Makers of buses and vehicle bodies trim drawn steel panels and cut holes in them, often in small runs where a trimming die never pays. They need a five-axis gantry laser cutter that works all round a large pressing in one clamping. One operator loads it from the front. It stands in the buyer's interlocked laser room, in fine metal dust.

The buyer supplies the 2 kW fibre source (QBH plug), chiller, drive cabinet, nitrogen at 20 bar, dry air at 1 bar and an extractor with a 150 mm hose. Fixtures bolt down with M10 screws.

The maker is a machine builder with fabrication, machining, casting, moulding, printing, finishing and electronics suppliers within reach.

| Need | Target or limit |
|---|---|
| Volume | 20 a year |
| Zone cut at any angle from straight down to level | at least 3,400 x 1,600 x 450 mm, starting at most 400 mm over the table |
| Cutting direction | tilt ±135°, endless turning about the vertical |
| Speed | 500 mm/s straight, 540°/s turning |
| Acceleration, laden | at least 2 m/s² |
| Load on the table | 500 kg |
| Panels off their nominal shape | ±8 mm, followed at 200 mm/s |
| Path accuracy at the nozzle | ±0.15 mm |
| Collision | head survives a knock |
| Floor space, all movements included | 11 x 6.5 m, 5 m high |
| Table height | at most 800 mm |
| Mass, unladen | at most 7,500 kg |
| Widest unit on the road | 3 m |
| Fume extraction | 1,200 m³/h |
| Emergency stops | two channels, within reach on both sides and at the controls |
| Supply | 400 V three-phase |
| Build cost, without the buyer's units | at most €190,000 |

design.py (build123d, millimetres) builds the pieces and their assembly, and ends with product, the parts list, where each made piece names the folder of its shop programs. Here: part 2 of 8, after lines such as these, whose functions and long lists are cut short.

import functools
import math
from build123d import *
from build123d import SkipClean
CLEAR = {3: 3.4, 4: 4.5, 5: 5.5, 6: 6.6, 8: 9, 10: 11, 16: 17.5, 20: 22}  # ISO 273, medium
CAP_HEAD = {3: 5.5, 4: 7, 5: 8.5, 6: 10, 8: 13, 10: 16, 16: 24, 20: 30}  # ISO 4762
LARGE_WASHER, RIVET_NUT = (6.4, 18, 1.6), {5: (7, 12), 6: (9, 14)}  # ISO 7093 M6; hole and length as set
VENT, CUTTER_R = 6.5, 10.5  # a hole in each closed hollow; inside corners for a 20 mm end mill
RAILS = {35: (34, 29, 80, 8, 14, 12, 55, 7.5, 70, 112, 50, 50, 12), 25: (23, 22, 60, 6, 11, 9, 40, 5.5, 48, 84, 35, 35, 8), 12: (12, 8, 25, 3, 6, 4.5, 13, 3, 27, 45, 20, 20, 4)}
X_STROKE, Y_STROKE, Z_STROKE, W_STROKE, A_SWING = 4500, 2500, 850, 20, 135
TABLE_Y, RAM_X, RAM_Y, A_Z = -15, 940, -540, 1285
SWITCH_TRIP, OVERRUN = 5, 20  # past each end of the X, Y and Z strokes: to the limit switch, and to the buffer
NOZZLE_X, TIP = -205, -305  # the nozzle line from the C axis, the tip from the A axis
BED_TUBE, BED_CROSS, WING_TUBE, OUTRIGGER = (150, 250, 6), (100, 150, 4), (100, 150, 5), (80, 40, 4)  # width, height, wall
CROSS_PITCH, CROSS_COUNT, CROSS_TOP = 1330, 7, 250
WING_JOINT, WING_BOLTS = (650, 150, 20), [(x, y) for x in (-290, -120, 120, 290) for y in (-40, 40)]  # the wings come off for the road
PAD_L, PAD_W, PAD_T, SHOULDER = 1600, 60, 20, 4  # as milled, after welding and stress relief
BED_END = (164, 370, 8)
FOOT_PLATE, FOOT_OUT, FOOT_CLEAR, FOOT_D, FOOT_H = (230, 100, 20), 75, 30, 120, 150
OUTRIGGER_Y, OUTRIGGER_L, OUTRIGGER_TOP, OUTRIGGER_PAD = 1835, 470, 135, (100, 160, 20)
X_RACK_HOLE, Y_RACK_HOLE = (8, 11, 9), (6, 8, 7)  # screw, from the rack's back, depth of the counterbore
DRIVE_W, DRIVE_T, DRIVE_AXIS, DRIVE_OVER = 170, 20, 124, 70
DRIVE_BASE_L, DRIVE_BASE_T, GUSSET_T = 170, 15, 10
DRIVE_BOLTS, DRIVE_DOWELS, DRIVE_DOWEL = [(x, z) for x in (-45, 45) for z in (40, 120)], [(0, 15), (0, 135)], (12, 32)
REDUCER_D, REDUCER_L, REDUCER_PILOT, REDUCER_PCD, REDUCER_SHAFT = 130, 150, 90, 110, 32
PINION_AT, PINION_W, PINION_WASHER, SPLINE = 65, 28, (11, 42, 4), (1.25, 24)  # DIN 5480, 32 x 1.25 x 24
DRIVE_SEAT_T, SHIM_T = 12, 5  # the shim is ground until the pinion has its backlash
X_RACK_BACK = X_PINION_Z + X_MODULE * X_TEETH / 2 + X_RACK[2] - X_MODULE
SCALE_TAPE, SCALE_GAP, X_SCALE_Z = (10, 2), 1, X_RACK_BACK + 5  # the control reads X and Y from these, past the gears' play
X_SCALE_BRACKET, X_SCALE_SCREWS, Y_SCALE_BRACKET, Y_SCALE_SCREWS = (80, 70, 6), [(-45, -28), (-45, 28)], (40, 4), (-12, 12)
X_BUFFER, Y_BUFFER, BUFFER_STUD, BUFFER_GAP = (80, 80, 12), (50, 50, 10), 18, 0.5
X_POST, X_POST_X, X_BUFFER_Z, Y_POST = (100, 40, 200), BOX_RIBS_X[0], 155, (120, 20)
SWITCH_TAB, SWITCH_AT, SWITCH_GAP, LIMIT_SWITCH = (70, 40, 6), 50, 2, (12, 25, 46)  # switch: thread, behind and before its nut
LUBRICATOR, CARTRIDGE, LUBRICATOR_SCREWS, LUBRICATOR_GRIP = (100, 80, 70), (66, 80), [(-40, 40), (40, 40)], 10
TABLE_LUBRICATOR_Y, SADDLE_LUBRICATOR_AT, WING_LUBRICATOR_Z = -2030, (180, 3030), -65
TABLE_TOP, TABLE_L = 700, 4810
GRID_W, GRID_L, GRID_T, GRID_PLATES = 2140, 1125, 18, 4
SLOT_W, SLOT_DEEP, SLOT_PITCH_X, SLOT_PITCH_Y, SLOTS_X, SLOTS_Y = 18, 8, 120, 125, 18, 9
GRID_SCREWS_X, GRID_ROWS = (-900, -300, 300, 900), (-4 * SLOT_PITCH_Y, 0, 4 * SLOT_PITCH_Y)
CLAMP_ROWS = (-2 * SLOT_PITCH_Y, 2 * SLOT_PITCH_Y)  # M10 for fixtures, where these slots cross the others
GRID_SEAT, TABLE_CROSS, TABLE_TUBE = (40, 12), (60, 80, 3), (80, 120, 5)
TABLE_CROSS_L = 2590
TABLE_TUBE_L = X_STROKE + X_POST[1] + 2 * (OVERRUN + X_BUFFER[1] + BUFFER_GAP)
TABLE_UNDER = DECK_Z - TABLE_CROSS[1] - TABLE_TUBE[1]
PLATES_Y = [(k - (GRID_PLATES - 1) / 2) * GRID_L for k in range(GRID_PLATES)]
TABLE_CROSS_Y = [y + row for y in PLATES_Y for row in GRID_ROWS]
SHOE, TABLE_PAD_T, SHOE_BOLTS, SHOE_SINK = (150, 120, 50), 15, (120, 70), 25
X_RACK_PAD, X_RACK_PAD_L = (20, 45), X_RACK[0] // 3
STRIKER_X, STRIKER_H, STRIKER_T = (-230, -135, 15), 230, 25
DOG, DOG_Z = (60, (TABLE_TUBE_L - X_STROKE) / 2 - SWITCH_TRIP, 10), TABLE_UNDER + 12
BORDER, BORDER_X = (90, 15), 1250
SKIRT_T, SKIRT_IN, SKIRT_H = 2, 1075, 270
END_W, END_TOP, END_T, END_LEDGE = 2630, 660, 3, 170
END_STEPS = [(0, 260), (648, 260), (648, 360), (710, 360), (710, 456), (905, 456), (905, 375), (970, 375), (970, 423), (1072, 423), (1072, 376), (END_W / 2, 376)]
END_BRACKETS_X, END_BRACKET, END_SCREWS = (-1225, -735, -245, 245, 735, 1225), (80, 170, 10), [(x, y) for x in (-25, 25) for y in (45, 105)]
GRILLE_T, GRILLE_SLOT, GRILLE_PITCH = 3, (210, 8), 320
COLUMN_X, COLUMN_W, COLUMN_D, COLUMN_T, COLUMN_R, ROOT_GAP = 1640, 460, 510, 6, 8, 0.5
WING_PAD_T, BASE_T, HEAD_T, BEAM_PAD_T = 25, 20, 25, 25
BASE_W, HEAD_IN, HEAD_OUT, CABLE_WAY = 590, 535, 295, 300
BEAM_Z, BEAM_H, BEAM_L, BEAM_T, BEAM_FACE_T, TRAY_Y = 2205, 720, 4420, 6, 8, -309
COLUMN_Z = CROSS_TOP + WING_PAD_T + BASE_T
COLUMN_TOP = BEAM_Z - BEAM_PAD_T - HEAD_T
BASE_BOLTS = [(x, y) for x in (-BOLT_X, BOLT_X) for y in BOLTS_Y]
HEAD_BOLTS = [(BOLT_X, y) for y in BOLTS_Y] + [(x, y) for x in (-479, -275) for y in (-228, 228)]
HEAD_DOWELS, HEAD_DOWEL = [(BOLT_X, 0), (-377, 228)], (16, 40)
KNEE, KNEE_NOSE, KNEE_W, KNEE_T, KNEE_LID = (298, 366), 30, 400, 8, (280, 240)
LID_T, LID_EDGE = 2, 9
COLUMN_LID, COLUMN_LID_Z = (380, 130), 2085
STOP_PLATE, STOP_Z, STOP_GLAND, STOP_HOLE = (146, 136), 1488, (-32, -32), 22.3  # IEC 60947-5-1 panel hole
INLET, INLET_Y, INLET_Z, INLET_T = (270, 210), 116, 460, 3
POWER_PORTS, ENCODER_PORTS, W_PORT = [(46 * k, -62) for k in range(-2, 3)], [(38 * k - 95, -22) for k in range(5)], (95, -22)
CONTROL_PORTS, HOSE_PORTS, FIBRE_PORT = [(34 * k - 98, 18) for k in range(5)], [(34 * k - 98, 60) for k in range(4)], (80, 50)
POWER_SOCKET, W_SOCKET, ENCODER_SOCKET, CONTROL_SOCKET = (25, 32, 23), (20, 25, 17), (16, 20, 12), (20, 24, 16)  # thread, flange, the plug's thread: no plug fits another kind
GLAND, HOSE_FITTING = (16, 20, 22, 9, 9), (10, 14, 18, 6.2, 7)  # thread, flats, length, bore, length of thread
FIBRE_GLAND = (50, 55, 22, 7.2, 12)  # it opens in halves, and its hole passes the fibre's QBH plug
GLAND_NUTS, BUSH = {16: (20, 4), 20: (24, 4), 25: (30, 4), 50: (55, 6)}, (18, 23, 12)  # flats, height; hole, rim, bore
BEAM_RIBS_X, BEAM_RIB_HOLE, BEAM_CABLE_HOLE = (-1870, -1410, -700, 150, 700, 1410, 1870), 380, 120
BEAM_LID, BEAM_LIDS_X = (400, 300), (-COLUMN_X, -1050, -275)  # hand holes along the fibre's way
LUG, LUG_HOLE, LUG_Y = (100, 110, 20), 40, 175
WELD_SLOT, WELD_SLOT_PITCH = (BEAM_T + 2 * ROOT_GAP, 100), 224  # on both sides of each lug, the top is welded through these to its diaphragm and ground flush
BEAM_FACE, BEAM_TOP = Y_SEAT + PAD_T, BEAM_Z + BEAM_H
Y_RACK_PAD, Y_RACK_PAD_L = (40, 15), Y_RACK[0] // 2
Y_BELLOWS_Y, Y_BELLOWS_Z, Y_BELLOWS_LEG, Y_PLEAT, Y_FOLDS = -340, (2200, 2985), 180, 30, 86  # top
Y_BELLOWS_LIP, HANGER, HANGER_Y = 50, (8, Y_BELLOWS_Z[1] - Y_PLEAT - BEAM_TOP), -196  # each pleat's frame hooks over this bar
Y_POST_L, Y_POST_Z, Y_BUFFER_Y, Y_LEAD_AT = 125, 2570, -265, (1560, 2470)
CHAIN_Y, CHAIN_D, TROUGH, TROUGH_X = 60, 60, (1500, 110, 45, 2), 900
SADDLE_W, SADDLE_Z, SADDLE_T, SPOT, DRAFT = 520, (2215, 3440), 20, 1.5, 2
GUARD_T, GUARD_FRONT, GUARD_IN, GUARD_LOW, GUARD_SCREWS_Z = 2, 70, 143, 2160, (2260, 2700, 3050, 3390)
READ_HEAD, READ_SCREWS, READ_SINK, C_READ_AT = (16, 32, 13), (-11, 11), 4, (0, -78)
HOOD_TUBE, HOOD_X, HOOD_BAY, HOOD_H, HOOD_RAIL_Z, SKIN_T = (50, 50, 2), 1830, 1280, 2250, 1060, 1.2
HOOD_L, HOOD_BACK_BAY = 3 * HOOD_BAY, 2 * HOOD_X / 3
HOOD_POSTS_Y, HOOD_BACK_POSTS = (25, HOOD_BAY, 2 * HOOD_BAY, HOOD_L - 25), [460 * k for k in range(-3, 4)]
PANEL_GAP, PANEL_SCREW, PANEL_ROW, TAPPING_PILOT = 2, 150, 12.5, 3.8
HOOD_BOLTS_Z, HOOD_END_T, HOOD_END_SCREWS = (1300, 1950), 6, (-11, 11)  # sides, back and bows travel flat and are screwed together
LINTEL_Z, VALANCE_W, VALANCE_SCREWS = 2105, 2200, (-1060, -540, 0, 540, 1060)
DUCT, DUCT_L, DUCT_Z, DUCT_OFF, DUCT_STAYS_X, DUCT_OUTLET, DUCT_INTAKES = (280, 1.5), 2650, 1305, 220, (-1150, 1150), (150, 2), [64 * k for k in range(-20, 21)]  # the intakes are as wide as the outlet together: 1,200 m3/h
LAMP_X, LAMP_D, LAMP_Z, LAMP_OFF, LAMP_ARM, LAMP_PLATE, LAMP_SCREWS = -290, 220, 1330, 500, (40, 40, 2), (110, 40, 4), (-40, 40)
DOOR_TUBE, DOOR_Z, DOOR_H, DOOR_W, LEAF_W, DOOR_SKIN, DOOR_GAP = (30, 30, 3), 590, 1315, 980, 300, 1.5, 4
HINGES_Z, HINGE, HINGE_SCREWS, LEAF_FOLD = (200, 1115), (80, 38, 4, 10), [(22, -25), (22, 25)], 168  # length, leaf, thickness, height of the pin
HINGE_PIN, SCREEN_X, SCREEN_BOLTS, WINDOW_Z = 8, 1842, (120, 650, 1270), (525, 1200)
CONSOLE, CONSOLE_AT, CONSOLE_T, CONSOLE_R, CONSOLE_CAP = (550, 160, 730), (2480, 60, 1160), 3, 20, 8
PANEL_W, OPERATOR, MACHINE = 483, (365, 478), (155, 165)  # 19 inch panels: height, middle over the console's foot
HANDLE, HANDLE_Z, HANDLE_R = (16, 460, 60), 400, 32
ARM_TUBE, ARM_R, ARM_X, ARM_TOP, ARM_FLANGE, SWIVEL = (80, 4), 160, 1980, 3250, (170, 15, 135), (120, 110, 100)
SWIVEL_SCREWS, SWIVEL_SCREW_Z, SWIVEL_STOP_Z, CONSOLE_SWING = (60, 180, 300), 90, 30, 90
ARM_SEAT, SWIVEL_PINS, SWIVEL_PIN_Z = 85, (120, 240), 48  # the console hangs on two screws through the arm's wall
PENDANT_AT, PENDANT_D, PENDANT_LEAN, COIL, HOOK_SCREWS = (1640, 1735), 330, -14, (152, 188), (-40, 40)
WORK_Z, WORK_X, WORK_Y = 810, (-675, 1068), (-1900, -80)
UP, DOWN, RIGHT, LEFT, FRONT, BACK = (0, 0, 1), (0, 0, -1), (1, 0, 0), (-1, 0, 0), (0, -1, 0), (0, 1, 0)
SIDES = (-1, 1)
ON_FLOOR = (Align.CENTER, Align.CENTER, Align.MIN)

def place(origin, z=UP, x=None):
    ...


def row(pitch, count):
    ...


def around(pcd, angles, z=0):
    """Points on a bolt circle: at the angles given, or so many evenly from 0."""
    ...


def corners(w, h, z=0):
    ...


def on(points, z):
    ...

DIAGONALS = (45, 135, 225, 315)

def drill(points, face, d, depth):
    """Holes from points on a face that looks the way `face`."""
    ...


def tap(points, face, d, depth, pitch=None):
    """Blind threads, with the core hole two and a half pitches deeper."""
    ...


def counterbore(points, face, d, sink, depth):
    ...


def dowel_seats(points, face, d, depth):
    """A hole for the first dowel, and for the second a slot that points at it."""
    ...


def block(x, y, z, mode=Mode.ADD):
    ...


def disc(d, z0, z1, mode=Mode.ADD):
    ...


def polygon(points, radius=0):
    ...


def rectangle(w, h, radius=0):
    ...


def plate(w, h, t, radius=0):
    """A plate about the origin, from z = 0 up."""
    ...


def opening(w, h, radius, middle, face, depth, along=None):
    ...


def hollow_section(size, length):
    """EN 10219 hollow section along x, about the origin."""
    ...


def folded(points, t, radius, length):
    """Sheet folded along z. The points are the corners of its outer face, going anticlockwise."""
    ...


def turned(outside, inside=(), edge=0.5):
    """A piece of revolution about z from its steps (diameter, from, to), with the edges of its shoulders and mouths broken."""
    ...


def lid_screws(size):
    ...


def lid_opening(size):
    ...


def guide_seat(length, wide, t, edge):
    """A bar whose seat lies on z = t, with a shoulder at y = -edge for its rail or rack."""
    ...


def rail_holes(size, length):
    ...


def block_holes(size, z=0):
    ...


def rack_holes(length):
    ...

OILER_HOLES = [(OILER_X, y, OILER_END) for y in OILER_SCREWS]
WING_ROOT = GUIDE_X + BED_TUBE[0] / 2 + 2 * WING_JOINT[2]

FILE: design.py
WING_L = COLUMN_X + BASE_W / 2 - WING_ROOT


def make_wing_seat():
    with BuildPart() as seat:
        plate(*WING_JOINT, 10)
        drill(on(WING_BOLTS, WING_JOINT[2]), UP, 16, WING_JOINT[2])
    return seat.part


def make_wing_flange():
    t = WING_JOINT[2]
    with BuildPart() as flange:
        plate(*WING_JOINT, 10)
        drill(on(WING_BOLTS, t), UP, CLEAR[16], t)
        drill([(x, WING_LUBRICATOR_Z + y, t) for x, y in LUBRICATOR_SCREWS], UP, 5, t)
    return flange.part


def make_bed_wing():
    with BuildPart() as wing:
        hollow_section(WING_TUBE, WING_L)
    return wing.part


def make_outrigger():
    with BuildPart() as arm:
        hollow_section(OUTRIGGER, OUTRIGGER_L)
    return arm.part


def make_outrigger_pad():
    with BuildPart() as pad:
        plate(*OUTRIGGER_PAD, 10)
        drill([(0, OUTRIGGER_PAD[1] / 4, OUTRIGGER_PAD[2])], UP, 20, OUTRIGGER_PAD[2])
    return pad.part


def make_bed_end():
    with BuildPart() as end:
        plate(*BED_END, 8)
        drill([(0, -100, BED_END[2])], UP, 25, BED_END[2])
    return end.part


def make_foot_plate():
    with BuildPart() as bar:
        plate(*FOOT_PLATE)
        drill([(FOOT_OUT, 0, FOOT_PLATE[2])], UP, 20, FOOT_PLATE[2])
    return bar.part


def make_rail_pad():
    with BuildPart() as pad:
        guide_seat(PAD_L, PAD_W, PAD_T, RAILS[35][0] / 2)
        drill([(x, 0, PAD_T) for x in rail_holes(35, PAD_L)], UP, 8, PAD_T)
    return pad.part


def make_wing_pad():
    with BuildPart() as pad:
        plate(BASE_W, COLUMN_D, WING_PAD_T, 15)
        opening(CABLE_WAY + 80, CABLE_WAY, 40, (0, 0, WING_PAD_T), UP, WING_PAD_T)
        drill(on(BASE_BOLTS, WING_PAD_T), UP, 20, WING_PAD_T)
    return pad.part


def on_base(points, z):
    """Places of a drive's bracket, from the middle of its base."""
    return [(x, y + DRIVE_T - DRIVE_BASE_L / 2, z) for x, y in points]


def make_drive_seat():
    with BuildPart() as seat:
        plate(DRIVE_W, DRIVE_BASE_L, DRIVE_SEAT_T, 6)
        drill(on_base(DRIVE_BOLTS, DRIVE_SEAT_T), UP, 10, DRIVE_SEAT_T)
        drill(on_base(DRIVE_DOWELS, DRIVE_SEAT_T), UP, DRIVE_DOWEL[0], DRIVE_SEAT_T)
    return seat.part


def make_x_buffer_post():
    """Along x, as it is sawn; it stands on its end."""
    wide, deep, high = X_POST
    with BuildPart() as post:
        block((0, high), (-deep / 2, deep / 2), (-wide / 2, wide / 2))
        drill([(X_BUFFER_Z, deep / 2, 0)], BACK, X_BUFFER[2], deep)
    return post.part


def make_switch_tab():
    long, wide, t = SWITCH_TAB
    with BuildPart() as tab:
        block((0, long), (-wide / 2, wide / 2), (-t, 0))
        drill([(SWITCH_AT, 0, 0)], UP, LIMIT_SWITCH[0], t)
    return tab.part


def make_dog():
    with BuildPart() as dog:
        plate(*DOG)
    return dog.part


# ================================================================ the bracket of both rack drives
def make_drive_plate():
    with BuildPart() as wall:
        block((-DRIVE_W / 2, DRIVE_W / 2), (DRIVE_BASE_T - DRIVE_AXIS, DRIVE_OVER), (-DRIVE_T, 0))
        disc(REDUCER_PILOT, -DRIVE_T, 0, Mode.SUBTRACT)
        chamfer(wall.edges().filter_by(GeomType.CIRCLE).sort_by(Axis.Z)[-1], 0.5)
        drill(around(REDUCER_PCD, DIAGONALS), UP, CLEAR[8], DRIVE_T)
        tap(on(OILER_HOLES, -DRIVE_T), DOWN, 5, 13)
        tap([(x, DRIVE_OVER, -DRIVE_T / 2) for x in Y_SCALE_SCREWS], BACK, 5, 10)
    return wall.part


def make_drive_base():
    with BuildPart() as base:
        plate(DRIVE_W, DRIVE_BASE_L, DRIVE_BASE_T)
        drill(on_base(DRIVE_BOLTS, DRIVE_BASE_T), UP, CLEAR[10], DRIVE_BASE_T)
        dowel_seats(on_base(DRIVE_DOWELS, 0), DOWN, DRIVE_DOWEL[0], DRIVE_BASE_T)
    return base.part


def make_drive_shim():
    with BuildPart() as shim:
        plate(DRIVE_W, DRIVE_BASE_L, SHIM_T, 6)
        drill(on_base(DRIVE_BOLTS, SHIM_T), UP, CLEAR[10] + 1, SHIM_T)
        drill(on_base(DRIVE_DOWELS, SHIM_T), UP, DRIVE_DOWEL[0] + 1, SHIM_T)
    return shim.part


def make_drive_gusset():
    reach = DRIVE_BASE_L - DRIVE_T - 10
    with BuildPart() as gusset:
        extrude(polygon([(10, 0), (reach, 0), (reach, 15), (15, reach), (0, reach), (0, 10)]), amount=GUSSET_T / 2, both=True)
    return gusset.part


def make_x_scale_bracket():
    """Its foot lies on y = 0, the read head on x = 0."""
    (wide, foot, t), high = X_SCALE_BRACKET, X_SCALE_Z - CROSS_TOP
    with BuildPart() as bracket:
        folded([(-foot, 0), (0, 0), (0, high + 10)], t, t + 1, wide)
        drill([(x, 0, wide / 2 + y) for x, y in X_SCALE_SCREWS], FRONT, CLEAR[8], t)
        drill([(0, high, wide / 2 + y) for y in READ_SCREWS], RIGHT, CLEAR[3], t)
    return bracket.part


Y_SCALE_HOLES = [(x, PINION_AT - DRIVE_T / 2, Y_SCALE_BRACKET[1]) for x in Y_SCALE_SCREWS]


def make_y_scale_bracket():
    """It hangs from the drive plate's edge; the read head lies under the origin."""
    wide, t = Y_SCALE_BRACKET
    with BuildPart() as bracket:
        block((-wide / 2, wide / 2), (-READ_HEAD[0] / 2, PINION_AT), (0, t))
        drill(Y_SCALE_HOLES, UP, CLEAR[5], t)
        drill([(x, 0, t) for x in READ_SCREWS], UP, CLEAR[3], t)
    return bracket.part


# ================================================================ table
def make_table_beam():
    with BuildPart() as beam:
        hollow_section(TABLE_TUBE, TABLE_TUBE_L)
        drill([(TABLE_LUBRICATOR_Y - y, -TABLE_TUBE[0] / 2, z) for z, y in LUBRICATOR_SCREWS], FRONT, 5, TABLE_TUBE[2])
    return beam.part


def make_table_cross():
    with BuildPart() as cross:
        hollow_section(TABLE_CROSS, TABLE_CROSS_L)
        drill([(s * BORDER_X, 0, TABLE_CROSS[1] / 2) for s in SIDES], UP, RIVET_NUT[6][0], TABLE_CROSS[2])
    return cross.part


def make_grid_seat():
    with BuildPart() as seat:
        plate(GRID_W - 2 * SLOT_W, *GRID_SEAT)
        drill([(x, 0, GRID_SEAT[1]) for x in GRID_SCREWS_X], UP, 8, GRID_SEAT[1])
    return seat.part


def make_grid_plate():
    with BuildPart() as grid:
        plate(GRID_W, GRID_L - 1, GRID_T)
        with BuildSketch(Plane.XY.offset(GRID_T)):
            with GridLocations(SLOT_PITCH_X, 0, SLOTS_X, 1):
                Rectangle(SLOT_W, GRID_L)
        extrude(amount=-SLOT_DEEP, mode=Mode.SUBTRACT)
        with BuildSketch(Plane.XY.offset(GRID_T)):
            with GridLocations(0, SLOT_PITCH_Y, 1, SLOTS_Y):
                Rectangle(GRID_W, SLOT_W)
        extrude(amount=-SLOT_DEEP, mode=Mode.SUBTRACT)
        drill([(x, y, GRID_T) for x in GRID_SCREWS_X for y in GRID_ROWS], UP, CLEAR[8], GRID_T)
        drill([(x, y, GRID_T) for x in row(SLOT_PITCH_X, SLOTS_X) for y in CLAMP_ROWS], UP, 10, GRID_T)
    return grid.part


def make_table_pad():
    with BuildPart() as pad:
        plate(SHOE[0] + 6, SHOE[1] - 10, TABLE_PAD_T, 8)
        drill(corners(*SHOE_BOLTS, TABLE_PAD_T), UP, CLEAR[10] + 1.5, TABLE_PAD_T)
    return pad.part


def make_shoe():
    with BuildPart() as shoe:
        plate(*SHOE)
        counterbore(block_holes(35, SHOE[2]), UP, 8, SHOE_SINK, SHOE[2])
        tap(corners(*SHOE_BOLTS, SHOE[2]), UP, 10, 24)
    return shoe.part


X_RACK_SCREW_Z = X_RACK_BACK - X_RACK_HOLE[1]


def make_x_rack_pad():
    """The rack lies on z = 0, its back against the shoulder; the scale runs along the other face."""
    ends = (-X_RACK_PAD_L / 2, X_RACK_PAD_L / 2)
    with BuildPart() as pad:
        block(ends, (-X_RACK_PAD[1], 0), (-X_RACK_PAD[0], 0))
        block(ends, (X_RACK_BACK - TABLE_UNDER, 0), (0, SHOULDER))
        drill([(x, X_RACK_SCREW_Z - TABLE_UNDER, 0) for x in rack_holes(X_RACK_PAD_L)], UP, 8, X_RACK_PAD[0])
    return pad.part


def make_striker():
    x0, heel, x1 = STRIKER_X
    with BuildPart() as striker:
        outline = [(x0, -STRIKER_H), (heel, -STRIKER_H), (x1, -TABLE_TUBE[1] - 20), (TABLE_TUBE[0] / 2, -TABLE_TUBE[1]), (TABLE_TUBE[0] / 2, 0), (-60, 0), (x0, -140)]
        extrude(polygon(outline), amount=STRIKER_T / 2, both=True)
        drill([(0, -TABLE_TUBE[1] / 2, STRIKER_T / 2)], UP, 30, STRIKER_T)
    return striker.part


DECK_L = GRID_PLATES * GRID_L + 60


def make_skirt():
    out = TABLE_CROSS_L / 2 + 3 * SKIRT_T
    with BuildPart() as skirt:
        folded([(out, SKIRT_T - SKIRT_H), (out, SKIRT_T), (SKIRT_IN, SKIRT_T)], SKIRT_T, SKIRT_T, DECK_L)
        drill([(BORDER_X, SKIRT_T, DECK_L / 2 + y) for y in TABLE_CROSS_Y], BACK, CLEAR[8], SKIRT_T)
    return skirt.part


def make_border():
    with BuildPart() as strip:
        plate(DECK_L, *BORDER)
        drill([(y, 0, BORDER[1]) for y in TABLE_CROSS_Y], UP, CLEAR[8], BORDER[1])
    return strip.part


def make_end_cover():
    """Its face lies on x = 0 and its ledge on y = 0; z runs across the table."""
    steps = [(-x, z) for x, z in END_STEPS[:0:-1]] + END_STEPS[1:]
    low = END_STEPS[0][1] - END_TOP
    with BuildPart() as cover:
        folded([(0, low), (0, 0), (-END_LEDGE, 0)], END_T, END_T, END_W)
        notches = [(END_W / 2 + x, z - END_TOP) for x, z in steps] + [(END_W, low - 10), (0, low - 10)]
        extrude(place((0, 0, 0), LEFT, UP) * polygon(notches), amount=END_T, dir=LEFT, mode=Mode.SUBTRACT)
        for z in (0, END_W - 20):  # room for the skirts
            block((-END_LEDGE, (DECK_L - TABLE_L) / 2 + 5), (-END_T, 0), (z, z + 20), Mode.SUBTRACT)
        drill([(-y, 0, END_W / 2 + at + x) for at in END_BRACKETS_X for x, y in END_SCREWS], BACK, CLEAR[6] + 0.4, END_T)
    return cover.part


END_BRACKET_Y = TABLE_CROSS_Y[-1] + TABLE_CROSS[0] / 2 + END_BRACKET[1] / 2


def make_end_bracket():
    with BuildPart() as bracket:
        plate(*END_BRACKET)
        drill([(x, TABLE_L / 2 - y - END_BRACKET_Y, END_BRACKET[2]) for x, y in END_SCREWS], UP, 6, END_BRACKET[2])
    return bracket.part


GRILLE_H = TABLE_TOP - GRID_T - END_TOP - 0.5


def make_grille():
    with BuildPart() as grille:
        plate(GRID_W - 60, GRILLE_H, GRILLE_T)
        with BuildSketch():
            with Locations(*[(x, 2) for x in row(GRILLE_PITCH, 6)]):
                SlotOverall(*GRILLE_SLOT)
        extrude(amount=GRILLE_T, mode=Mode.SUBTRACT)
    return grille.part


# ================================================================ columns: origin under the middle of the column
COLUMN_H = COLUMN_TOP - COLUMN_Z
COLUMN_LID_SCREWS = [(x, y, 0) for x in row(COLUMN_LID[0] / 2 - LID_EDGE, 3) for y in row(COLUMN_LID[1] - 2 * LID_EDGE, 2)]


def column_half(side):
    w, d = COLUMN_W / 2, side * COLUMN_D / 2
    folded([(side * w, 0), (side * w, d), (-side * w, d), (-side * w, 0)], COLUMN_T, COLUMN_R, COLUMN_H)


def make_column_front(side):
    face = -COLUMN_D / 2
    with BuildPart() as half:
        column_half(-1)
        for size, z, screws in ((COLUMN_LID, COLUMN_LID_Z, COLUMN_LID_SCREWS), (STOP_PLATE, STOP_Z, lid_screws(STOP_PLATE))):
            opening(*lid_opening(size), (0, face, z - COLUMN_Z), FRONT, COLUMN_T, RIGHT)
            drill([(x, face, z - COLUMN_Z + y) for x, y, _ in screws], FRONT, 5, COLUMN_T)
        if side < 0:  # door hinges
            drill([(-COLUMN_W / 2, face + x, DOOR_Z + z + y - COLUMN_Z) for z in HINGES_Z for x, y in HINGE_SCREWS], LEFT, 5, COLUMN_T)
        else:  # side screen and pendant hook
            drill([(SCREEN_X - COLUMN_X, face, DOOR_Z + z - COLUMN_Z) for z in SCREEN_BOLTS], FRONT, 6, COLUMN_T)
            drill([(PENDANT_AT[0] - COLUMN_X + x, face, PENDANT_AT[1] - COLUMN_Z) for x in HOOK_SCREWS], FRONT, 5, COLUMN_T)
    return half.part


LAMP_LEAD_AT, EARTH_AT = (-COLUMN_W / 4, COLUMN_D / 2, HOOD_RAIL_Z + 40), (-COLUMN_W / 2, INLET_Y, INLET_Z + 170)


def make_column_back(side):
    with BuildPart() as half:
        column_half(1)
        drill([(side * (HOOD_X - HOOD_TUBE[0] / 2 - COLUMN_X), COLUMN_D / 2, z - COLUMN_Z) for z in HOOD_BOLTS_Z], BACK, 6, COLUMN_T)
        if side < 0:  # the inlet for all cables and hoses, and the lamp's lead
            opening(*lid_opening(INLET[::-1]), (-COLUMN_W / 2, INLET_Y, INLET_Z - COLUMN_Z), LEFT, COLUMN_T, BACK)
            drill([(-COLUMN_W / 2, INLET_Y + y, INLET_Z - COLUMN_Z + z) for z, y, _ in lid_screws(INLET)], LEFT, 5, COLUMN_T)
            drill([(*LAMP_LEAD_AT[:2], LAMP_LEAD_AT[2] - COLUMN_Z)], BACK, BUSH[0], COLUMN_T)
            drill([(*EARTH_AT[:2], EARTH_AT[2] - COLUMN_Z)], LEFT, 6, COLUMN_T)
    return half.part


def make_bush():
    hole, rim, bore = BUSH
    with BuildPart() as bush:
        turned([(hole, -COLUMN_T - 2, 0), (rim, 0, 2)], [(bore, -COLUMN_T - 2, 2)], edge=0.5)
    return bush.part


def make_column_rib():
    with BuildPart() as rib:
        with BuildSketch() as outline:
            Rectangle(COLUMN_W - 2 * COLUMN_T - 2 * ROOT_GAP, COLUMN_D - 2 * COLUMN_T)
            chamfer(outline.vertices(), 20)
            RectangleRounded(CABLE_WAY, CABLE_WAY + 40, 60, mode=Mode.SUBTRACT)
        extrude(amount=COLUMN_T)
    return rib.part


def make_column_base():
    with BuildPart() as base:
        plate(BASE_W, COLUMN_D, BASE_T, 15)
        opening(CABLE_WAY + 80, CABLE_WAY, 40, (0, 0, BASE_T), UP, BASE_T)
        drill(on(BASE_BOLTS, BASE_T), UP, CLEAR[20] + 2, BASE_T)
    return base.part


def head_flange(t):
    block((-HEAD_IN, HEAD_OUT), (-COLUMN_D / 2, COLUMN_D / 2), (0, t))
    opening(CABLE_WAY, CABLE_WAY, 60, (0, 0, t), UP, t)
    drill(on(HEAD_DOWELS, t), UP, HEAD_DOWEL[0], t)


def make_column_head():
    with BuildPart() as head:
        head_flange(HEAD_T)
        drill(on(HEAD_BOLTS, HEAD_T), UP, CLEAR[20], HEAD_T)
    return head.part


def make_beam_pad():
    with BuildPart() as pad:
        head_flange(BEAM_PAD_T)
        drill(on(HEAD_BOLTS, BEAM_PAD_T), UP, 20, BEAM_PAD_T)
    return pad.part


def make_knee_cheek():
    with BuildPart() as cheek:
        extrude(polygon([(0, 0), (0, -KNEE[1]), (KNEE[0], -KNEE_NOSE), (KNEE[0], 0)]), amount=KNEE_T / 2, both=True)
    return cheek.part


KNEE_RISE = math.atan2(KNEE[1] - KNEE_NOSE, KNEE[0])
KNEE_SLOPE_L = round(KNEE[0] / math.cos(KNEE_RISE)) - 16


def make_knee_slope():
    with BuildPart() as slope:
        block((-KNEE_SLOPE_L / 2, KNEE_SLOPE_L / 2), (KNEE_T - KNEE_W / 2, KNEE_W / 2 - KNEE_T), (-COLUMN_T, 0))
        opening(*lid_opening(KNEE_LID), (0, 0, 0), UP, COLUMN_T)
        drill(lid_screws(KNEE_LID), UP, 5, COLUMN_T)
    return slope.part


def make_knee_lid():
    with BuildPart() as lid:
        plate(*KNEE_LID, LID_T, 4)
        drill(on(lid_screws(KNEE_LID), LID_T), UP, CLEAR[5], LID_T)
    return lid.part


def make_column_lid():
    with BuildPart() as lid:
        plate(*COLUMN_LID, LID_T, 4)
        drill(on(COLUMN_LID_SCREWS, LID_T), UP, CLEAR[5], LID_T)
    return lid.part


def make_stop_plate(gland=False):
    with BuildPart() as lid:
        plate(*STOP_PLATE, LID_T, 4)
        drill(on(lid_screws(STOP_PLATE), LID_T), UP, CLEAR[5], LID_T)
        drill([(0, 0, LID_T)], UP, STOP_HOLE, LID_T)
        if gland:
            drill([(*STOP_GLAND, LID_T)], UP, GLAND[0] + 0.3, LID_T)
    return lid.part


INLET_THREADS = {GLAND[0]: ENCODER_PORTS + HOSE_PORTS, CONTROL_SOCKET[0]: CONTROL_PORTS + [W_PORT], POWER_SOCKET[0]: POWER_PORTS, FIBRE_GLAND[0]: [FIBRE_PORT]}


def make_inlet_plate():
    with BuildPart() as lid:
        plate(*INLET, INLET_T, 4)
        drill(on(lid_screws(INLET), INLET_T), UP, CLEAR[5], INLET_T)
        for thread, ports in INLET_THREADS.items():
            drill(on(ports, INLET_T), UP, thread + 0.3, INLET_T)
    return lid.part


# ================================================================ crossbeam
BEAM_WEB_H, BEAM_ROOM = BEAM_H - 2 * BEAM_T, COLUMN_D - BEAM_T - BEAM_FACE - BEAM_FACE_T


def make_beam_bottom():
    with BuildPart() as bottom:
        block((-BEAM_L / 2, BEAM_L / 2), (TRAY_Y, COLUMN_D), (0, BEAM_T))
        drill([(s * COLUMN_X, COLUMN_D / 2, BEAM_T) for s in SIDES], UP, 2 * BEAM_CABLE_HOLE, BEAM_T)
    return bottom.part


def make_beam_top():
    with BuildPart() as top:
        block((-BEAM_L / 2, BEAM_L / 2), (HANGER_Y - HANGER[0], COLUMN_D), (0, BEAM_T))
        opening(2 * BEAM_CABLE_HOLE, BEAM_CABLE_HOLE, 50, (-BEAM_CABLE_HOLE, CHAIN_Y, BEAM_T), UP, BEAM_T)
        drill([(ARM_X, CONSOLE_AT[1], BEAM_T)], UP, 60, BEAM_T)
        with BuildSketch():
            with Locations(*[(s * BEAM_RIBS_X[-2], LUG_Y + y) for s in SIDES for y in row(WELD_SLOT_PITCH, 2)]):
                SlotOverall(WELD_SLOT[1], WELD_SLOT[0], rotation=90)
        extrude(amount=BEAM_T, mode=Mode.SUBTRACT)
    return top.part


def make_beam_face():
    with BuildPart() as face:
        plate(BEAM_L, BEAM_WEB_H, BEAM_FACE_T)
        drill([(s * Y_LEAD_AT[0], Y_LEAD_AT[1] - BEAM_Z - BEAM_H / 2, BEAM_FACE_T) for s in SIDES], UP, BUSH[0], BEAM_FACE_T)  # limit switch leads
    return face.part


def make_beam_back():
    with BuildPart() as back:
        plate(BEAM_L, BEAM_WEB_H, BEAM_T)
        for at in BEAM_LIDS_X:
            opening(*lid_opening(BEAM_LID)[:2], 50, (at, 0, BEAM_T), UP, BEAM_T)
            drill([(at + x, y, BEAM_T) for x, y, _ in lid_screws(BEAM_LID)], UP, 5, BEAM_T)
    return back.part


def make_beam_lid():
    with BuildPart() as lid:
        plate(*BEAM_LID, LID_T, 4)
        drill(on(lid_screws(BEAM_LID), LID_T), UP, CLEAR[5], LID_T)
    return lid.part


def make_bellows_hanger():
    with BuildPart() as bar:
        plate(BEAM_L, *HANGER)
    return bar.part


def make_lifting_lug():
    wide, high, t = LUG
    with BuildPart() as lug:
        with BuildSketch():
            Rectangle(wide, high - wide / 2, align=(Align.CENTER, Align.MIN))
            with Locations((0, high - wide / 2)):
                Circle(wide / 2)
                Circle(LUG_HOLE / 2, mode=Mode.SUBTRACT)
        extrude(amount=t / 2, both=True)
    return lug.part


def make_beam_rib():
    with BuildPart() as rib:
        with BuildSketch() as outline:
            Rectangle(BEAM_ROOM, BEAM_WEB_H)
            chamfer(outline.vertices(), 25)
            Circle(BEAM_RIB_HOLE / 2, mode=Mode.SUBTRACT)
        extrude(amount=BEAM_T / 2, both=True)
    return rib.part


def make_beam_end():
    top, leg = Y_BELLOWS_Z[1] + 2 - BEAM_Z, Y_BELLOWS_Y + Y_BELLOWS_LEG
    with BuildPart() as end:
        extrude(polygon([(Y_BELLOWS_Y - 2, 0), (COLUMN_D, 0), (COLUMN_D, BEAM_H), (leg + 40, BEAM_H), (leg, top), (Y_BELLOWS_Y - 2, top)]), amount=BEAM_T / 2, both=True)
    return end.part


def make_y_rack_pad():
    with BuildPart() as pad:
        guide_seat(Y_RACK_PAD_L, *Y_RACK_PAD, Y_RACK_HOLE[1])
        drill([(x, 0, Y_RACK_PAD[1]) for x in rack_holes(Y_RACK_PAD_L)], UP, Y_RACK_HOLE[0], Y_RACK_PAD[1])
    return pad.part


Y_POST_X = Y_STROKE / 2 + OVERRUN + SADDLE_W / 2 + GUARD_T + BUFFER_GAP + Y_BUFFER[1] + Y_POST[1] / 2


def make_y_buffer_post():
    wide, t = Y_POST
    with BuildPart() as post:
        block((0, Y_POST_L), (-wide / 2, wide / 2), (-t / 2, t / 2))
        drill([(BEAM_FACE - Y_BUFFER_Y, 0, t / 2)], UP, 10, t)
    return post.part


def make_trough():
    long, wide, high, t = TROUGH
    with BuildPart() as trough:
        folded([(-wide / 2, high), (-wide / 2, 0), (wide / 2, 0), (wide / 2, high)], t, t, long)
    return trough.part


# ================================================================ hood
TUBE = HOOD_TUBE[0]
HOOD_SPAN = 2 * (HOOD_X - TUBE - HOOD_END_T)
LOWER_POST_L, UPPER_POST_L = HOOD_RAIL_Z - 1.5 * TUBE, HOOD_H - HOOD_RAIL_Z - 1.5 * TUBE
LOWER_PANEL_Z, UPPER_PANEL_Z = (5, HOOD_RAIL_Z - PANEL_GAP / 2), (HOOD_RAIL_Z + PANEL_GAP / 2, HOOD_H)
LOWER_ROWS, UPPER_ROWS = (TUBE / 2, HOOD_RAIL_Z - PANEL_ROW), (HOOD_RAIL_Z + PANEL_ROW, HOOD_H - TUBE / 2)
ROOF_SCREWS_X = (-1500, 0, 1500)


def panel_screws(bay):
    return [x + s * (bay / 2 - PANEL_SCREW) for x in row(bay, 3) for s in SIDES]


def hood_rail(length, bay, rows):
    """Along x, with the pilot holes for the panels toward +y."""
    hollow_section(HOOD_TUBE, length)
    drill([(x, TUBE / 2, z) for x in panel_screws(bay) for z in rows], BACK, TAPPING_PILOT, HOOD_TUBE[2])


def frame_holes(posts):
    """For the screws of the bows and the back; their heads pass the outer wall and clamp the inner one."""
    for side, d in zip(SIDES, (CLEAR[6], 12)):
        drill([(y - HOOD_L / 2, side * TUBE / 2, z) for y in posts for z in HOOD_END_SCREWS], (0, side, 0), d, HOOD_TUBE[2])


def make_hood_end_plate(drop=0):
    """The front bow's plate drops to the lintel."""
    with BuildPart() as end:
        extrude(Pos(0, -drop / 2) * rectangle(TUBE, TUBE + drop, 2 * HOOD_TUBE[2]), amount=HOOD_END_T, dir=UP)
        drill([(0, y, HOOD_END_T) for y in HOOD_END_SCREWS], UP, 6, HOOD_END_T)
    return end.part


def make_lintel_end_plate():
    return make_hood_end_plate(HOOD_H - TUBE / 2 - LINTEL_Z)


def make_hood_side_rail():
    with BuildPart() as rail:
        hood_rail(HOOD_L, HOOD_BAY, [0])
        frame_holes(HOOD_POSTS_Y)
    return rail.part


def make_hood_side_mid_rail():
    with BuildPart() as rail:
        hood_rail(HOOD_L, HOOD_BAY, [-PANEL_ROW, PANEL_ROW])
        frame_holes(HOOD_POSTS_Y[::3])
    return rail.part


def make_hood_back_rail():
    with BuildPart() as rail:
        hood_rail(HOOD_SPAN, HOOD_BACK_BAY, [0])
    return rail.part


def make_hood_back_top_rail():
    with BuildPart() as rail:
        hood_rail(HOOD_SPAN, HOOD_BACK_BAY, [0])
        drill([(x, PANEL_ROW, TUBE / 2) for x in ROOF_SCREWS_X], UP, TAPPING_PILOT, HOOD_TUBE[2])
    return rail.part


def make_hood_back_mid_rail():
    with BuildPart() as rail:
        hood_rail(HOOD_SPAN, HOOD_BACK_BAY, [-PANEL_ROW, PANEL_ROW])
    return rail.part


def make_roof_bow():
    with BuildPart() as bow:
        hollow_section(HOOD_TUBE, HOOD_SPAN)
        drill([(x, y, TUBE / 2) for x in ROOF_SCREWS_X for y in (-PANEL_ROW, PANEL_ROW)], UP, TAPPING_PILOT, HOOD_TUBE[2])
    return bow.part


def make_lintel():
    with BuildPart() as lintel:
        hollow_section(HOOD_TUBE, HOOD_SPAN)
        drill([(x, -TUBE / 2, 0) for x in VALANCE_SCREWS], FRONT, TAPPING_PILOT, HOOD_TUBE[2])
    return lintel.part


def make_lower_post():
    with BuildPart() as post:
        hollow_section(HOOD_TUBE, LOWER_POST_L)
        drill([(20 - LOWER_POST_L / 2, TUBE / 2, 0)], BACK, VENT, HOOD_TUBE[2])
    return post.part


def make_upper_post():
    with BuildPart() as post:
        hollow_section(HOOD_TUBE, UPPER_POST_L)
        drill([(20 - UPPER_POST_L / 2, TUBE / 2, 0)], BACK, VENT, HOOD_TUBE[2])
    return post.part


UPPER_POST_Z = HOOD_RAIL_Z + TUBE / 2 + UPPER_POST_L / 2


def make_door_post():
    """The hood's first post, bolted to the back of a column."""
    with BuildPart() as post:
        hollow_section(HOOD_TUBE, UPPER_POST_L)
        for side, d in zip(SIDES, (CLEAR[10], 20)):  # washers and heads pass the near wall and clamp the far one
            drill([(z - UPPER_POST_Z, side * TUBE / 2, 0) for z in HOOD_BOLTS_Z], (0, side, 0), d, HOOD_TUBE[2])
    return post.part


def make_wall_panel(bay, span, rows, outlet=False):
    with BuildPart() as panel:
        block(((PANEL_GAP - bay) / 2, (bay - PANEL_GAP) / 2), (0, span[1] - span[0]), (0, SKIN_T))
        drill([(s * (bay / 2 - PANEL_SCREW), z - span[0], SKIN_T) for s in SIDES for z in rows], UP, CLEAR[6], SKIN_T)
        if outlet:
            drill([(DUCT_OFF - bay / 2, DUCT_Z - span[0], SKIN_T)], UP, DUCT_OUTLET[0] + 6, SKIN_T)
    return panel.part


def make_roof_panel():
    with BuildPart() as panel:
        plate(2 * HOOD_X, HOOD_BAY - PANEL_GAP, SKIN_T)
        drill([(x, s * (HOOD_BAY / 2 - PANEL_ROW), SKIN_T) for x in ROOF_SCREWS_X for s in SIDES], UP, CLEAR[6], SKIN_T)
    return panel.part


def make_valance():
    with BuildPart() as valance:
        block((-VALANCE_W / 2, VALANCE_W / 2), (-TUBE / 2, BEAM_Z - 6 - LINTEL_Z), (0, SKIN_T))
        drill([(x, 0, SKIN_T) for x in VALANCE_SCREWS], UP, CLEAR[6], SKIN_T)
    return valance.part


def make_duct():
    """The extraction duct across the back of the hood: rolled, along z, its intakes toward +x."""
    with BuildPart() as duct:
        disc(DUCT[0], -DUCT_L / 2, DUCT_L / 2)
        disc(DUCT[0] - 2 * DUCT[1], -DUCT_L / 2, DUCT_L / 2, Mode.SUBTRACT)
        drill([(DUCT[0] / 2, 0, z) for z in DUCT_INTAKES], RIGHT, 24, 10)
    return duct.part

def make_duct_cap(outlet=False):
    with BuildPart() as cap:
        disc(DUCT[0], 0, LID_T)
        if outlet:
            disc(DUCT_OUTLET[0] - 2 * DUCT_OUTLET[1], 0, LID_T, Mode.SUBTRACT)
    return cap.part


DUCT_STAY_T, DUCT_STAY_FOOT = 6, HOOD_RAIL_Z + TUBE / 2 - DUCT_Z


def make_duct_stay():
    """Stands on the hood's middle rail and cradles the duct; x runs toward the back wall."""
    with BuildPart() as stay:
        with BuildSketch() as outline:
            Polygon((DUCT_OFF - TUBE, DUCT_STAY_FOOT), (DUCT_OFF - 4, DUCT_STAY_FOOT), (DUCT_OFF - 4, -20), (0, -20), (0, -DUCT[0] / 2 - 25), align=None)
            Circle(DUCT[0] / 2, mode=Mode.SUBTRACT)
        extrude(amount=DUCT_STAY_T / 2, both=True)
    return stay.part


def make_duct_stub():
    """It leads through the side wall, to the hose of the extractor."""
    with BuildPart() as stub:
        turned([(DUCT_OUTLET[0], 0, HOOD_X + 40 - DUCT_L / 2)], [(DUCT_OUTLET[0] - 2 * DUCT_OUTLET[1], 0, HOOD_X + 40 - DUCT_L / 2)], edge=0)
    return stub.part


def make_lamp_arm():
    with BuildPart() as arm:
        hollow_section(LAMP_ARM, LAMP_OFF)
        drill([(LAMP_OFF / 2 - TUBE + x, 0, LAMP_ARM[1] / 2) for x in LAMP_SCREWS], UP, TAPPING_PILOT, LAMP_ARM[2])
    return arm.part


def make_lamp_foot():
    top = LAMP_Z - HOOD_RAIL_Z - LAMP_ARM[1] / 2 - LAMP_D / 2 + 8
    with BuildPart() as foot:
        plate(*LAMP_PLATE, 6)
        turned([(24, LAMP_PLATE[2], top - 40), (70, top - 40, top)], edge=2)
        drill([(x, 0, LAMP_PLATE[2]) for x in LAMP_SCREWS], UP, CLEAR[5], LAMP_PLATE[2])
    return foot.part


def make_lamp_globe():
    with BuildPart() as globe:
        Sphere(LAMP_D / 2)
        Sphere(LAMP_D / 2 - 3, mode=Mode.SUBTRACT)
        disc(LAMP_D, -LAMP_D, 8 - LAMP_D / 2, Mode.SUBTRACT)
    return globe.part


# ================================================================ doors: x across the leaf, y up, the skin toward +z
STILE = DOOR_TUBE[0]
HINGE_HOLES = [(x - DOOR_GAP, z + y) for z in HINGES_Z for x, y in HINGE_SCREWS]


def make_stile():
    with BuildPart() as stile:
        hollow_section(DOOR_TUBE, DOOR_H)
    return stile.part


def make_hinge_stile():
    with BuildPart() as stile:
        hollow_section(DOOR_TUBE, DOOR_H)
        drill([(z - DOOR_H / 2, STILE / 2 - x, STILE / 2) for x, z in HINGE_HOLES], UP, RIVET_NUT[5][0], DOOR_TUBE[2])
    return stile.part


def make_screen_stile():
    with BuildPart() as stile:
        hollow_section(DOOR_TUBE, DOOR_H)
        for side, d in zip(SIDES, (CLEAR[6], 12)):  # the heads pass the near wall and clamp the far one
            drill([(z - DOOR_H / 2, side * STILE / 2, 0) for z in SCREEN_BOLTS], (0, side, 0), d, DOOR_TUBE[2])
    return stile.part


def make_door_rail(width):
    with BuildPart() as rail:
        hollow_section(DOOR_TUBE, width - 2 * STILE)
        drill([(0, -STILE / 2, 0)], FRONT, VENT, DOOR_TUBE[2])
    return rail.part


WINDOW, TAPE_T = (LEAF_W - 2 * STILE - 4, WINDOW_Z[1] - WINDOW_Z[0] - 4, 4), 1


def make_door_skin(width, window=False):
    with BuildPart() as skin:
        block((0, width), (0, DOOR_H), (0, DOOR_SKIN))
        drill(on(HINGE_HOLES, DOOR_SKIN), UP, CLEAR[8], DOOR_SKIN)
        if window:
            opening(WINDOW[0] - 30, WINDOW[1] - 30, 10, (width / 2, sum(WINDOW_Z) / 2, DOOR_SKIN), UP, DOOR_SKIN)
    return skin.part


def make_window_tape():
    """It lets the acrylic grow against the steel."""
    with BuildPart() as tape:
        plate(*WINDOW[:2], TAPE_T, 4)
        opening(WINDOW[0] - 30, WINDOW[1] - 30, 10, (0, 0, TAPE_T), UP, TAPE_T)
    return tape.part


def make_window():
    with BuildPart() as pane:
        plate(*WINDOW, 4)
    return pane.part


# ================================================================ console: origin under its middle
CONSOLE_FACE = -CONSOLE[1] / 2
CONSOLE_BACK_SCREWS = [(x, z) for x in (-220, 0, 220) for z in (CONSOLE_CAP / 2, CONSOLE[2] - CONSOLE_CAP / 2)]


def panel_holes(panel):
    return corners(PANEL_W - 18, panel[0] - 30)


def make_console_shell():
    w, d, h = CONSOLE[0] / 2, CONSOLE[1] / 2, CONSOLE[2]
    with BuildPart() as shell:
        folded([(-w, d), (-w, -d), (w, -d), (w, d)], CONSOLE_T, CONSOLE_R, h)
        for panel in (OPERATOR, MACHINE):
            opening(PANEL_W - 36, panel[0] - 24, 4, (0, -d, panel[1]), FRONT, CONSOLE_T, RIGHT)
            drill([(x, -d, panel[1] + z) for x, z, _ in panel_holes(panel)], FRONT, CLEAR[4], CONSOLE_T)
        for side in SIDES:
            drill([(side * w, 0, HANDLE_Z + z) for z in row(HANDLE[1], 2)], (side, 0, 0), CLEAR[8], CONSOLE_T)
    return shell.part


def make_console_cap(top):
    w, d = CONSOLE[0] / 2 - CONSOLE_T, CONSOLE[1] / 2
    with BuildPart() as cap:
        with BuildSketch() as outline:
            Polygon((-w, d), (-w, CONSOLE_T - d), (w, CONSOLE_T - d), (w, d), align=None)
            fillet(outline.vertices().group_by(Axis.Y)[0], CONSOLE_R + 1)
        extrude(amount=CONSOLE_CAP / 2, both=True)
        tap([(x, d, 0) for x, _ in CONSOLE_BACK_SCREWS[::2]], BACK, 4, 10)
        if top:
            drill([(0, 0, CONSOLE_CAP / 2)], UP, 60, CONSOLE_CAP)
            drill(around(SWIVEL[2], DIAGONALS, CONSOLE_CAP / 2), UP, CLEAR[8], CONSOLE_CAP)
        else:
            drill([(x, -d / 2, CONSOLE_CAP / 2) for x in row(HANDLE[1], 2)], UP, CLEAR[8], CONSOLE_CAP)
    return cap.part


def make_console_back():
    with BuildPart() as back:
        plate(CONSOLE[0], CONSOLE[2] + 6, LID_T, 4)
        drill([(x, z - CONSOLE[2] / 2, LID_T) for x, z in CONSOLE_BACK_SCREWS], UP, CLEAR[4], LID_T)
    return back.part


def make_handle():
    d, span, high = HANDLE
    with BuildPart() as handle:
        with BuildLine(Plane.XZ) as path:
            FilletPolyline((-span / 2, 0), (-span / 2, high), (span / 2, high), (span / 2, 0), radius=HANDLE_R)
        with BuildSketch(Plane((-span / 2, 0, 0))):
            Circle(d / 2)
        sweep(path=path.line)
        drill([(x, 0, 0) for x in row(span, 2)], DOWN, 8, 16)
    return handle.part


SCREEN, SCREEN_AT, BEZEL_T, MACHINE_STOP = (308, 241), (-40, 24), 6, (-175, 20)
OPERATOR_KEYS = [(175 + x, 10 + y) for x in row(24, 4) for y in row(26, 11)]
SOFT_KEYS = [(SCREEN_AT[0] + x, -130) for x in row(36, 9)]
MACHINE_KEYS = [(x - 20, y) for x in row(26, 8) for y in row(26, 4)]
KNOB, KNOBS_AT, KNOB_SPINDLE = (36, 16), [(122, -20), (186, -20)], (6, 10)


def make_panel_case(panel, deep):
    with BuildPart() as case:
        plate(PANEL_W, panel[0], BEZEL_T, 4)
        block((-PANEL_W / 2 + 22, PANEL_W / 2 - 22), (-panel[0] / 2 + 16, panel[0] / 2 - 16), (-deep, 0))
        drill(on(panel_holes(panel), BEZEL_T), UP, CLEAR[4], BEZEL_T)
        if panel is MACHINE:
            drill([(*MACHINE_STOP, BEZEL_T)], UP, STOP_HOLE, LID_T)
            drill([(*MACHINE_STOP, -deep)], DOWN, 50, deep + BEZEL_T - LID_T)
            with Locations(*on(KNOBS_AT, BEZEL_T)):
                disc(KNOB_SPINDLE[0], 0, KNOB_SPINDLE[1])
    return case.part


def make_display(size):
    with BuildPart() as glass:
        plate(*size, 1)
    return glass.part


def make_keys(places, size):
    """A keypad: its keys are joined by thin strips."""
    xs, ys = zip(*places)
    with BuildPart() as keys:
        for y in sorted(set(ys)):
            block((min(xs), max(xs)), (y - 0.5, y + 0.5), (0, 0.3))
        block((min(xs) - 0.5, min(xs) + 0.5), (min(ys) - 1, max(ys) + 1), (0, 0.3))
        with Locations(*places):
            Box(*size, 2, align=ON_FLOOR)
    return keys.part


def make_knob():
    d, high = KNOB
    with BuildPart() as knob:
        turned([(d, 0, high / 4), (d - 12, high / 4, high)], edge=1)
        drill([(0, 0, 0)], DOWN, *KNOB_SPINDLE)
    return knob.part


def make_mushroom():
    with BuildPart() as button:
        turned([(28, 0, 14), (42, 14, 30)], edge=0)
        fillet(button.edges().sort_by(Axis.Z)[-1], 9)
    return button.part


ARM_FOOT_Z, ARM_END_Z = BEAM_TOP + 2 * ARM_FLANGE[1], CONSOLE_AT[2] + CONSOLE[2] + SWIVEL[1]


def make_console_arm():
    reach = CONSOLE_AT[0] - ARM_X
    with BuildPart() as arm:
        with BuildLine(Plane.XZ) as path:
            FilletPolyline((0, 0), (0, ARM_TOP - ARM_FOOT_Z), (reach, ARM_TOP - ARM_FOOT_Z), (reach, ARM_END_Z - ARM_SEAT - ARM_FOOT_Z), radius=ARM_R)
        with BuildSketch():
            Circle(ARM_TUBE[0] / 2)
            Circle(ARM_TUBE[0] / 2 - ARM_TUBE[1], mode=Mode.SUBTRACT)
        sweep(path=path.line)
        for angle in SWIVEL_PINS:
            at = Pos(reach, 0, ARM_END_Z - SWIVEL[1] - ARM_FOOT_Z) * cover_screw(angle, SWIVEL_PIN_Z, ARM_TUBE[0] / 2)
            drill([at.position], at.z_axis.direction, CLEAR[8], ARM_TUBE[1] + 1)
    return arm.part


def make_arm_flange(hole=CLEAR[8]):
    with BuildPart() as flange:
        turned([(ARM_FLANGE[0], 0, ARM_FLANGE[1])], [(60, 0, ARM_FLANGE[1])], edge=0)
        drill(around(ARM_FLANGE[2], DIAGONALS, ARM_FLANGE[1]), UP, hole, ARM_FLANGE[1])
    return flange.part


def make_arm_pad():
    return make_arm_flange(8)


SWIVEL_TAPS = [(0, SWIVEL_STOP_Z)] + [(a, SWIVEL_SCREW_Z) for a in SWIVEL_SCREWS] + [(a, SWIVEL_PIN_Z) for a in SWIVEL_PINS]


def make_swivel_socket():
    """It is pinned and clamped on the arm's end, and carries the turning flange on its lower rim."""
    with BuildPart() as socket:
        turned([(76, 6, 12), (68, 12, 22.1), (100, 22.1, SWIVEL[1])], [(60, 6, 25), (ARM_TUBE[0] + 0.05, 25, SWIVEL[1])], edge=0)
        for angle, z in SWIVEL_TAPS:
            radial_tap(angle, z, 50, 8, 11, through=True)
    return socket.part


def make_swivel_flange():
    """The ends of its rim meet the stop screw, so that the console cannot wring its cable."""
    rim = 51
    span = 360 - 2 * CONSOLE_SWING - 2 * math.degrees(math.asin(CAP_HEAD[8] / 2 / rim))
    with BuildPart() as flange:
        turned([(SWIVEL[0], 0, 22)], [(60, 0, 5.9), (76.2, 5.9, 12), (68.2, 12, 22)], edge=0)
        revolve(Rot(0, 0, 90 - span / 2) * (Plane.XZ * polygon([(rim, 22), (SWIVEL[0] / 2, 22), (SWIVEL[0] / 2, 36), (rim, 36)])), Axis.Z, span)
        drill(around(SWIVEL[2], DIAGONALS), DOWN, 8, 16)
    return flange.part


PENDANT_T, HOOK_T, PEG, PENDANT_SCREEN, PENDANT_STOP = 55, 14, (16, 28), (200, 160), (0, 112)
PENDANT_JOG_KEYS, PENDANT_KEYS = [(x - 8, -123) for x in row(20, 6)], [(x, -112) for x in row(22, 5)]


def make_pendant():
    with BuildPart() as case:
        with BuildSketch():
            Ellipse(PENDANT_D / 2 + 10, PENDANT_D / 2)
        extrude(amount=PENDANT_T)
        fillet(case.edges().sort_by(Axis.Z)[-1], 22)
        opening(220, 180, 12, (0, -8, PENDANT_T), UP, 3)
        with Locations(Rot(0, 0, -PENDANT_LEAN)):  # the keyhole that it hangs by
            block((-PEG[0] / 2 - 0.1, PEG[0] / 2 + 0.1), (-30, PEG[0] / 2), (0, 6), Mode.SUBTRACT)
            block((-PEG[1] / 2 - 1, PEG[1] / 2 + 1), (-50, PEG[1] / 2 + 1), (5.9, 13), Mode.SUBTRACT)
            block((-PEG[1] / 2 - 1, PEG[1] / 2 + 1), (-50, -18), (0, 6), Mode.SUBTRACT)
    return case.part


def make_pendant_holder():
    with BuildPart() as holder:
        plate(130, 90, HOOK_T, 10)
        drill([(x, 0, HOOK_T) for x in HOOK_SCREWS], UP, CLEAR[5], HOOK_T)
        drill([(x, 0, HOOK_T) for x in HOOK_SCREWS], UP, 11, HOOK_T - 4)
        turned([(PEG[0], HOOK_T, HOOK_T + 6), (PEG[1], HOOK_T + 6, HOOK_T + 12)], edge=0)
    return holder.part


# ================================================================ the work: a drawn body panel on its fixture
WORK_TOP, WORK_T = A_Z + TIP - 1 - WORK_Z, 1.5
WORK_PLAN = [(-500, -1850), (200, -1870), (800, -1480), (1020, -950), (1020, -170), (-500, -170)]


def make_workpiece():
    side = [(-2000, -5), (-2000, 55), (-1650, 80), (-1200, 135), (-700, WORK_TOP), (0, WORK_TOP), (0, -5)]
    with BuildPart() as crown:
        extrude(polygon(WORK_PLAN, 210), amount=WORK_TOP, dir=UP, taper=30)
        extrude(Plane.YZ * polygon(side), amount=1200, both=True, mode=Mode.INTERSECT)
        extrude(place((-100, -1650, 78), (0, -0.09, 1), RIGHT) * rectangle(560, 130, 60), amount=16, taper=35)  # a bead
    with BuildPart() as panel:
        block(WORK_X, WORK_Y, (0, WORK_T))
        add(crown.part)
        add(Pos(0, 0, -2 * WORK_T) * crown.part, mode=Mode.SUBTRACT)
    return panel.part


FIXTURE_X = (-540, 1020)
FIXTURE_HOLES = [(x, TABLE_Y + y + CLAMP_ROWS[1], 30) for x in FIXTURE_X for y in PLATES_Y[:2]]
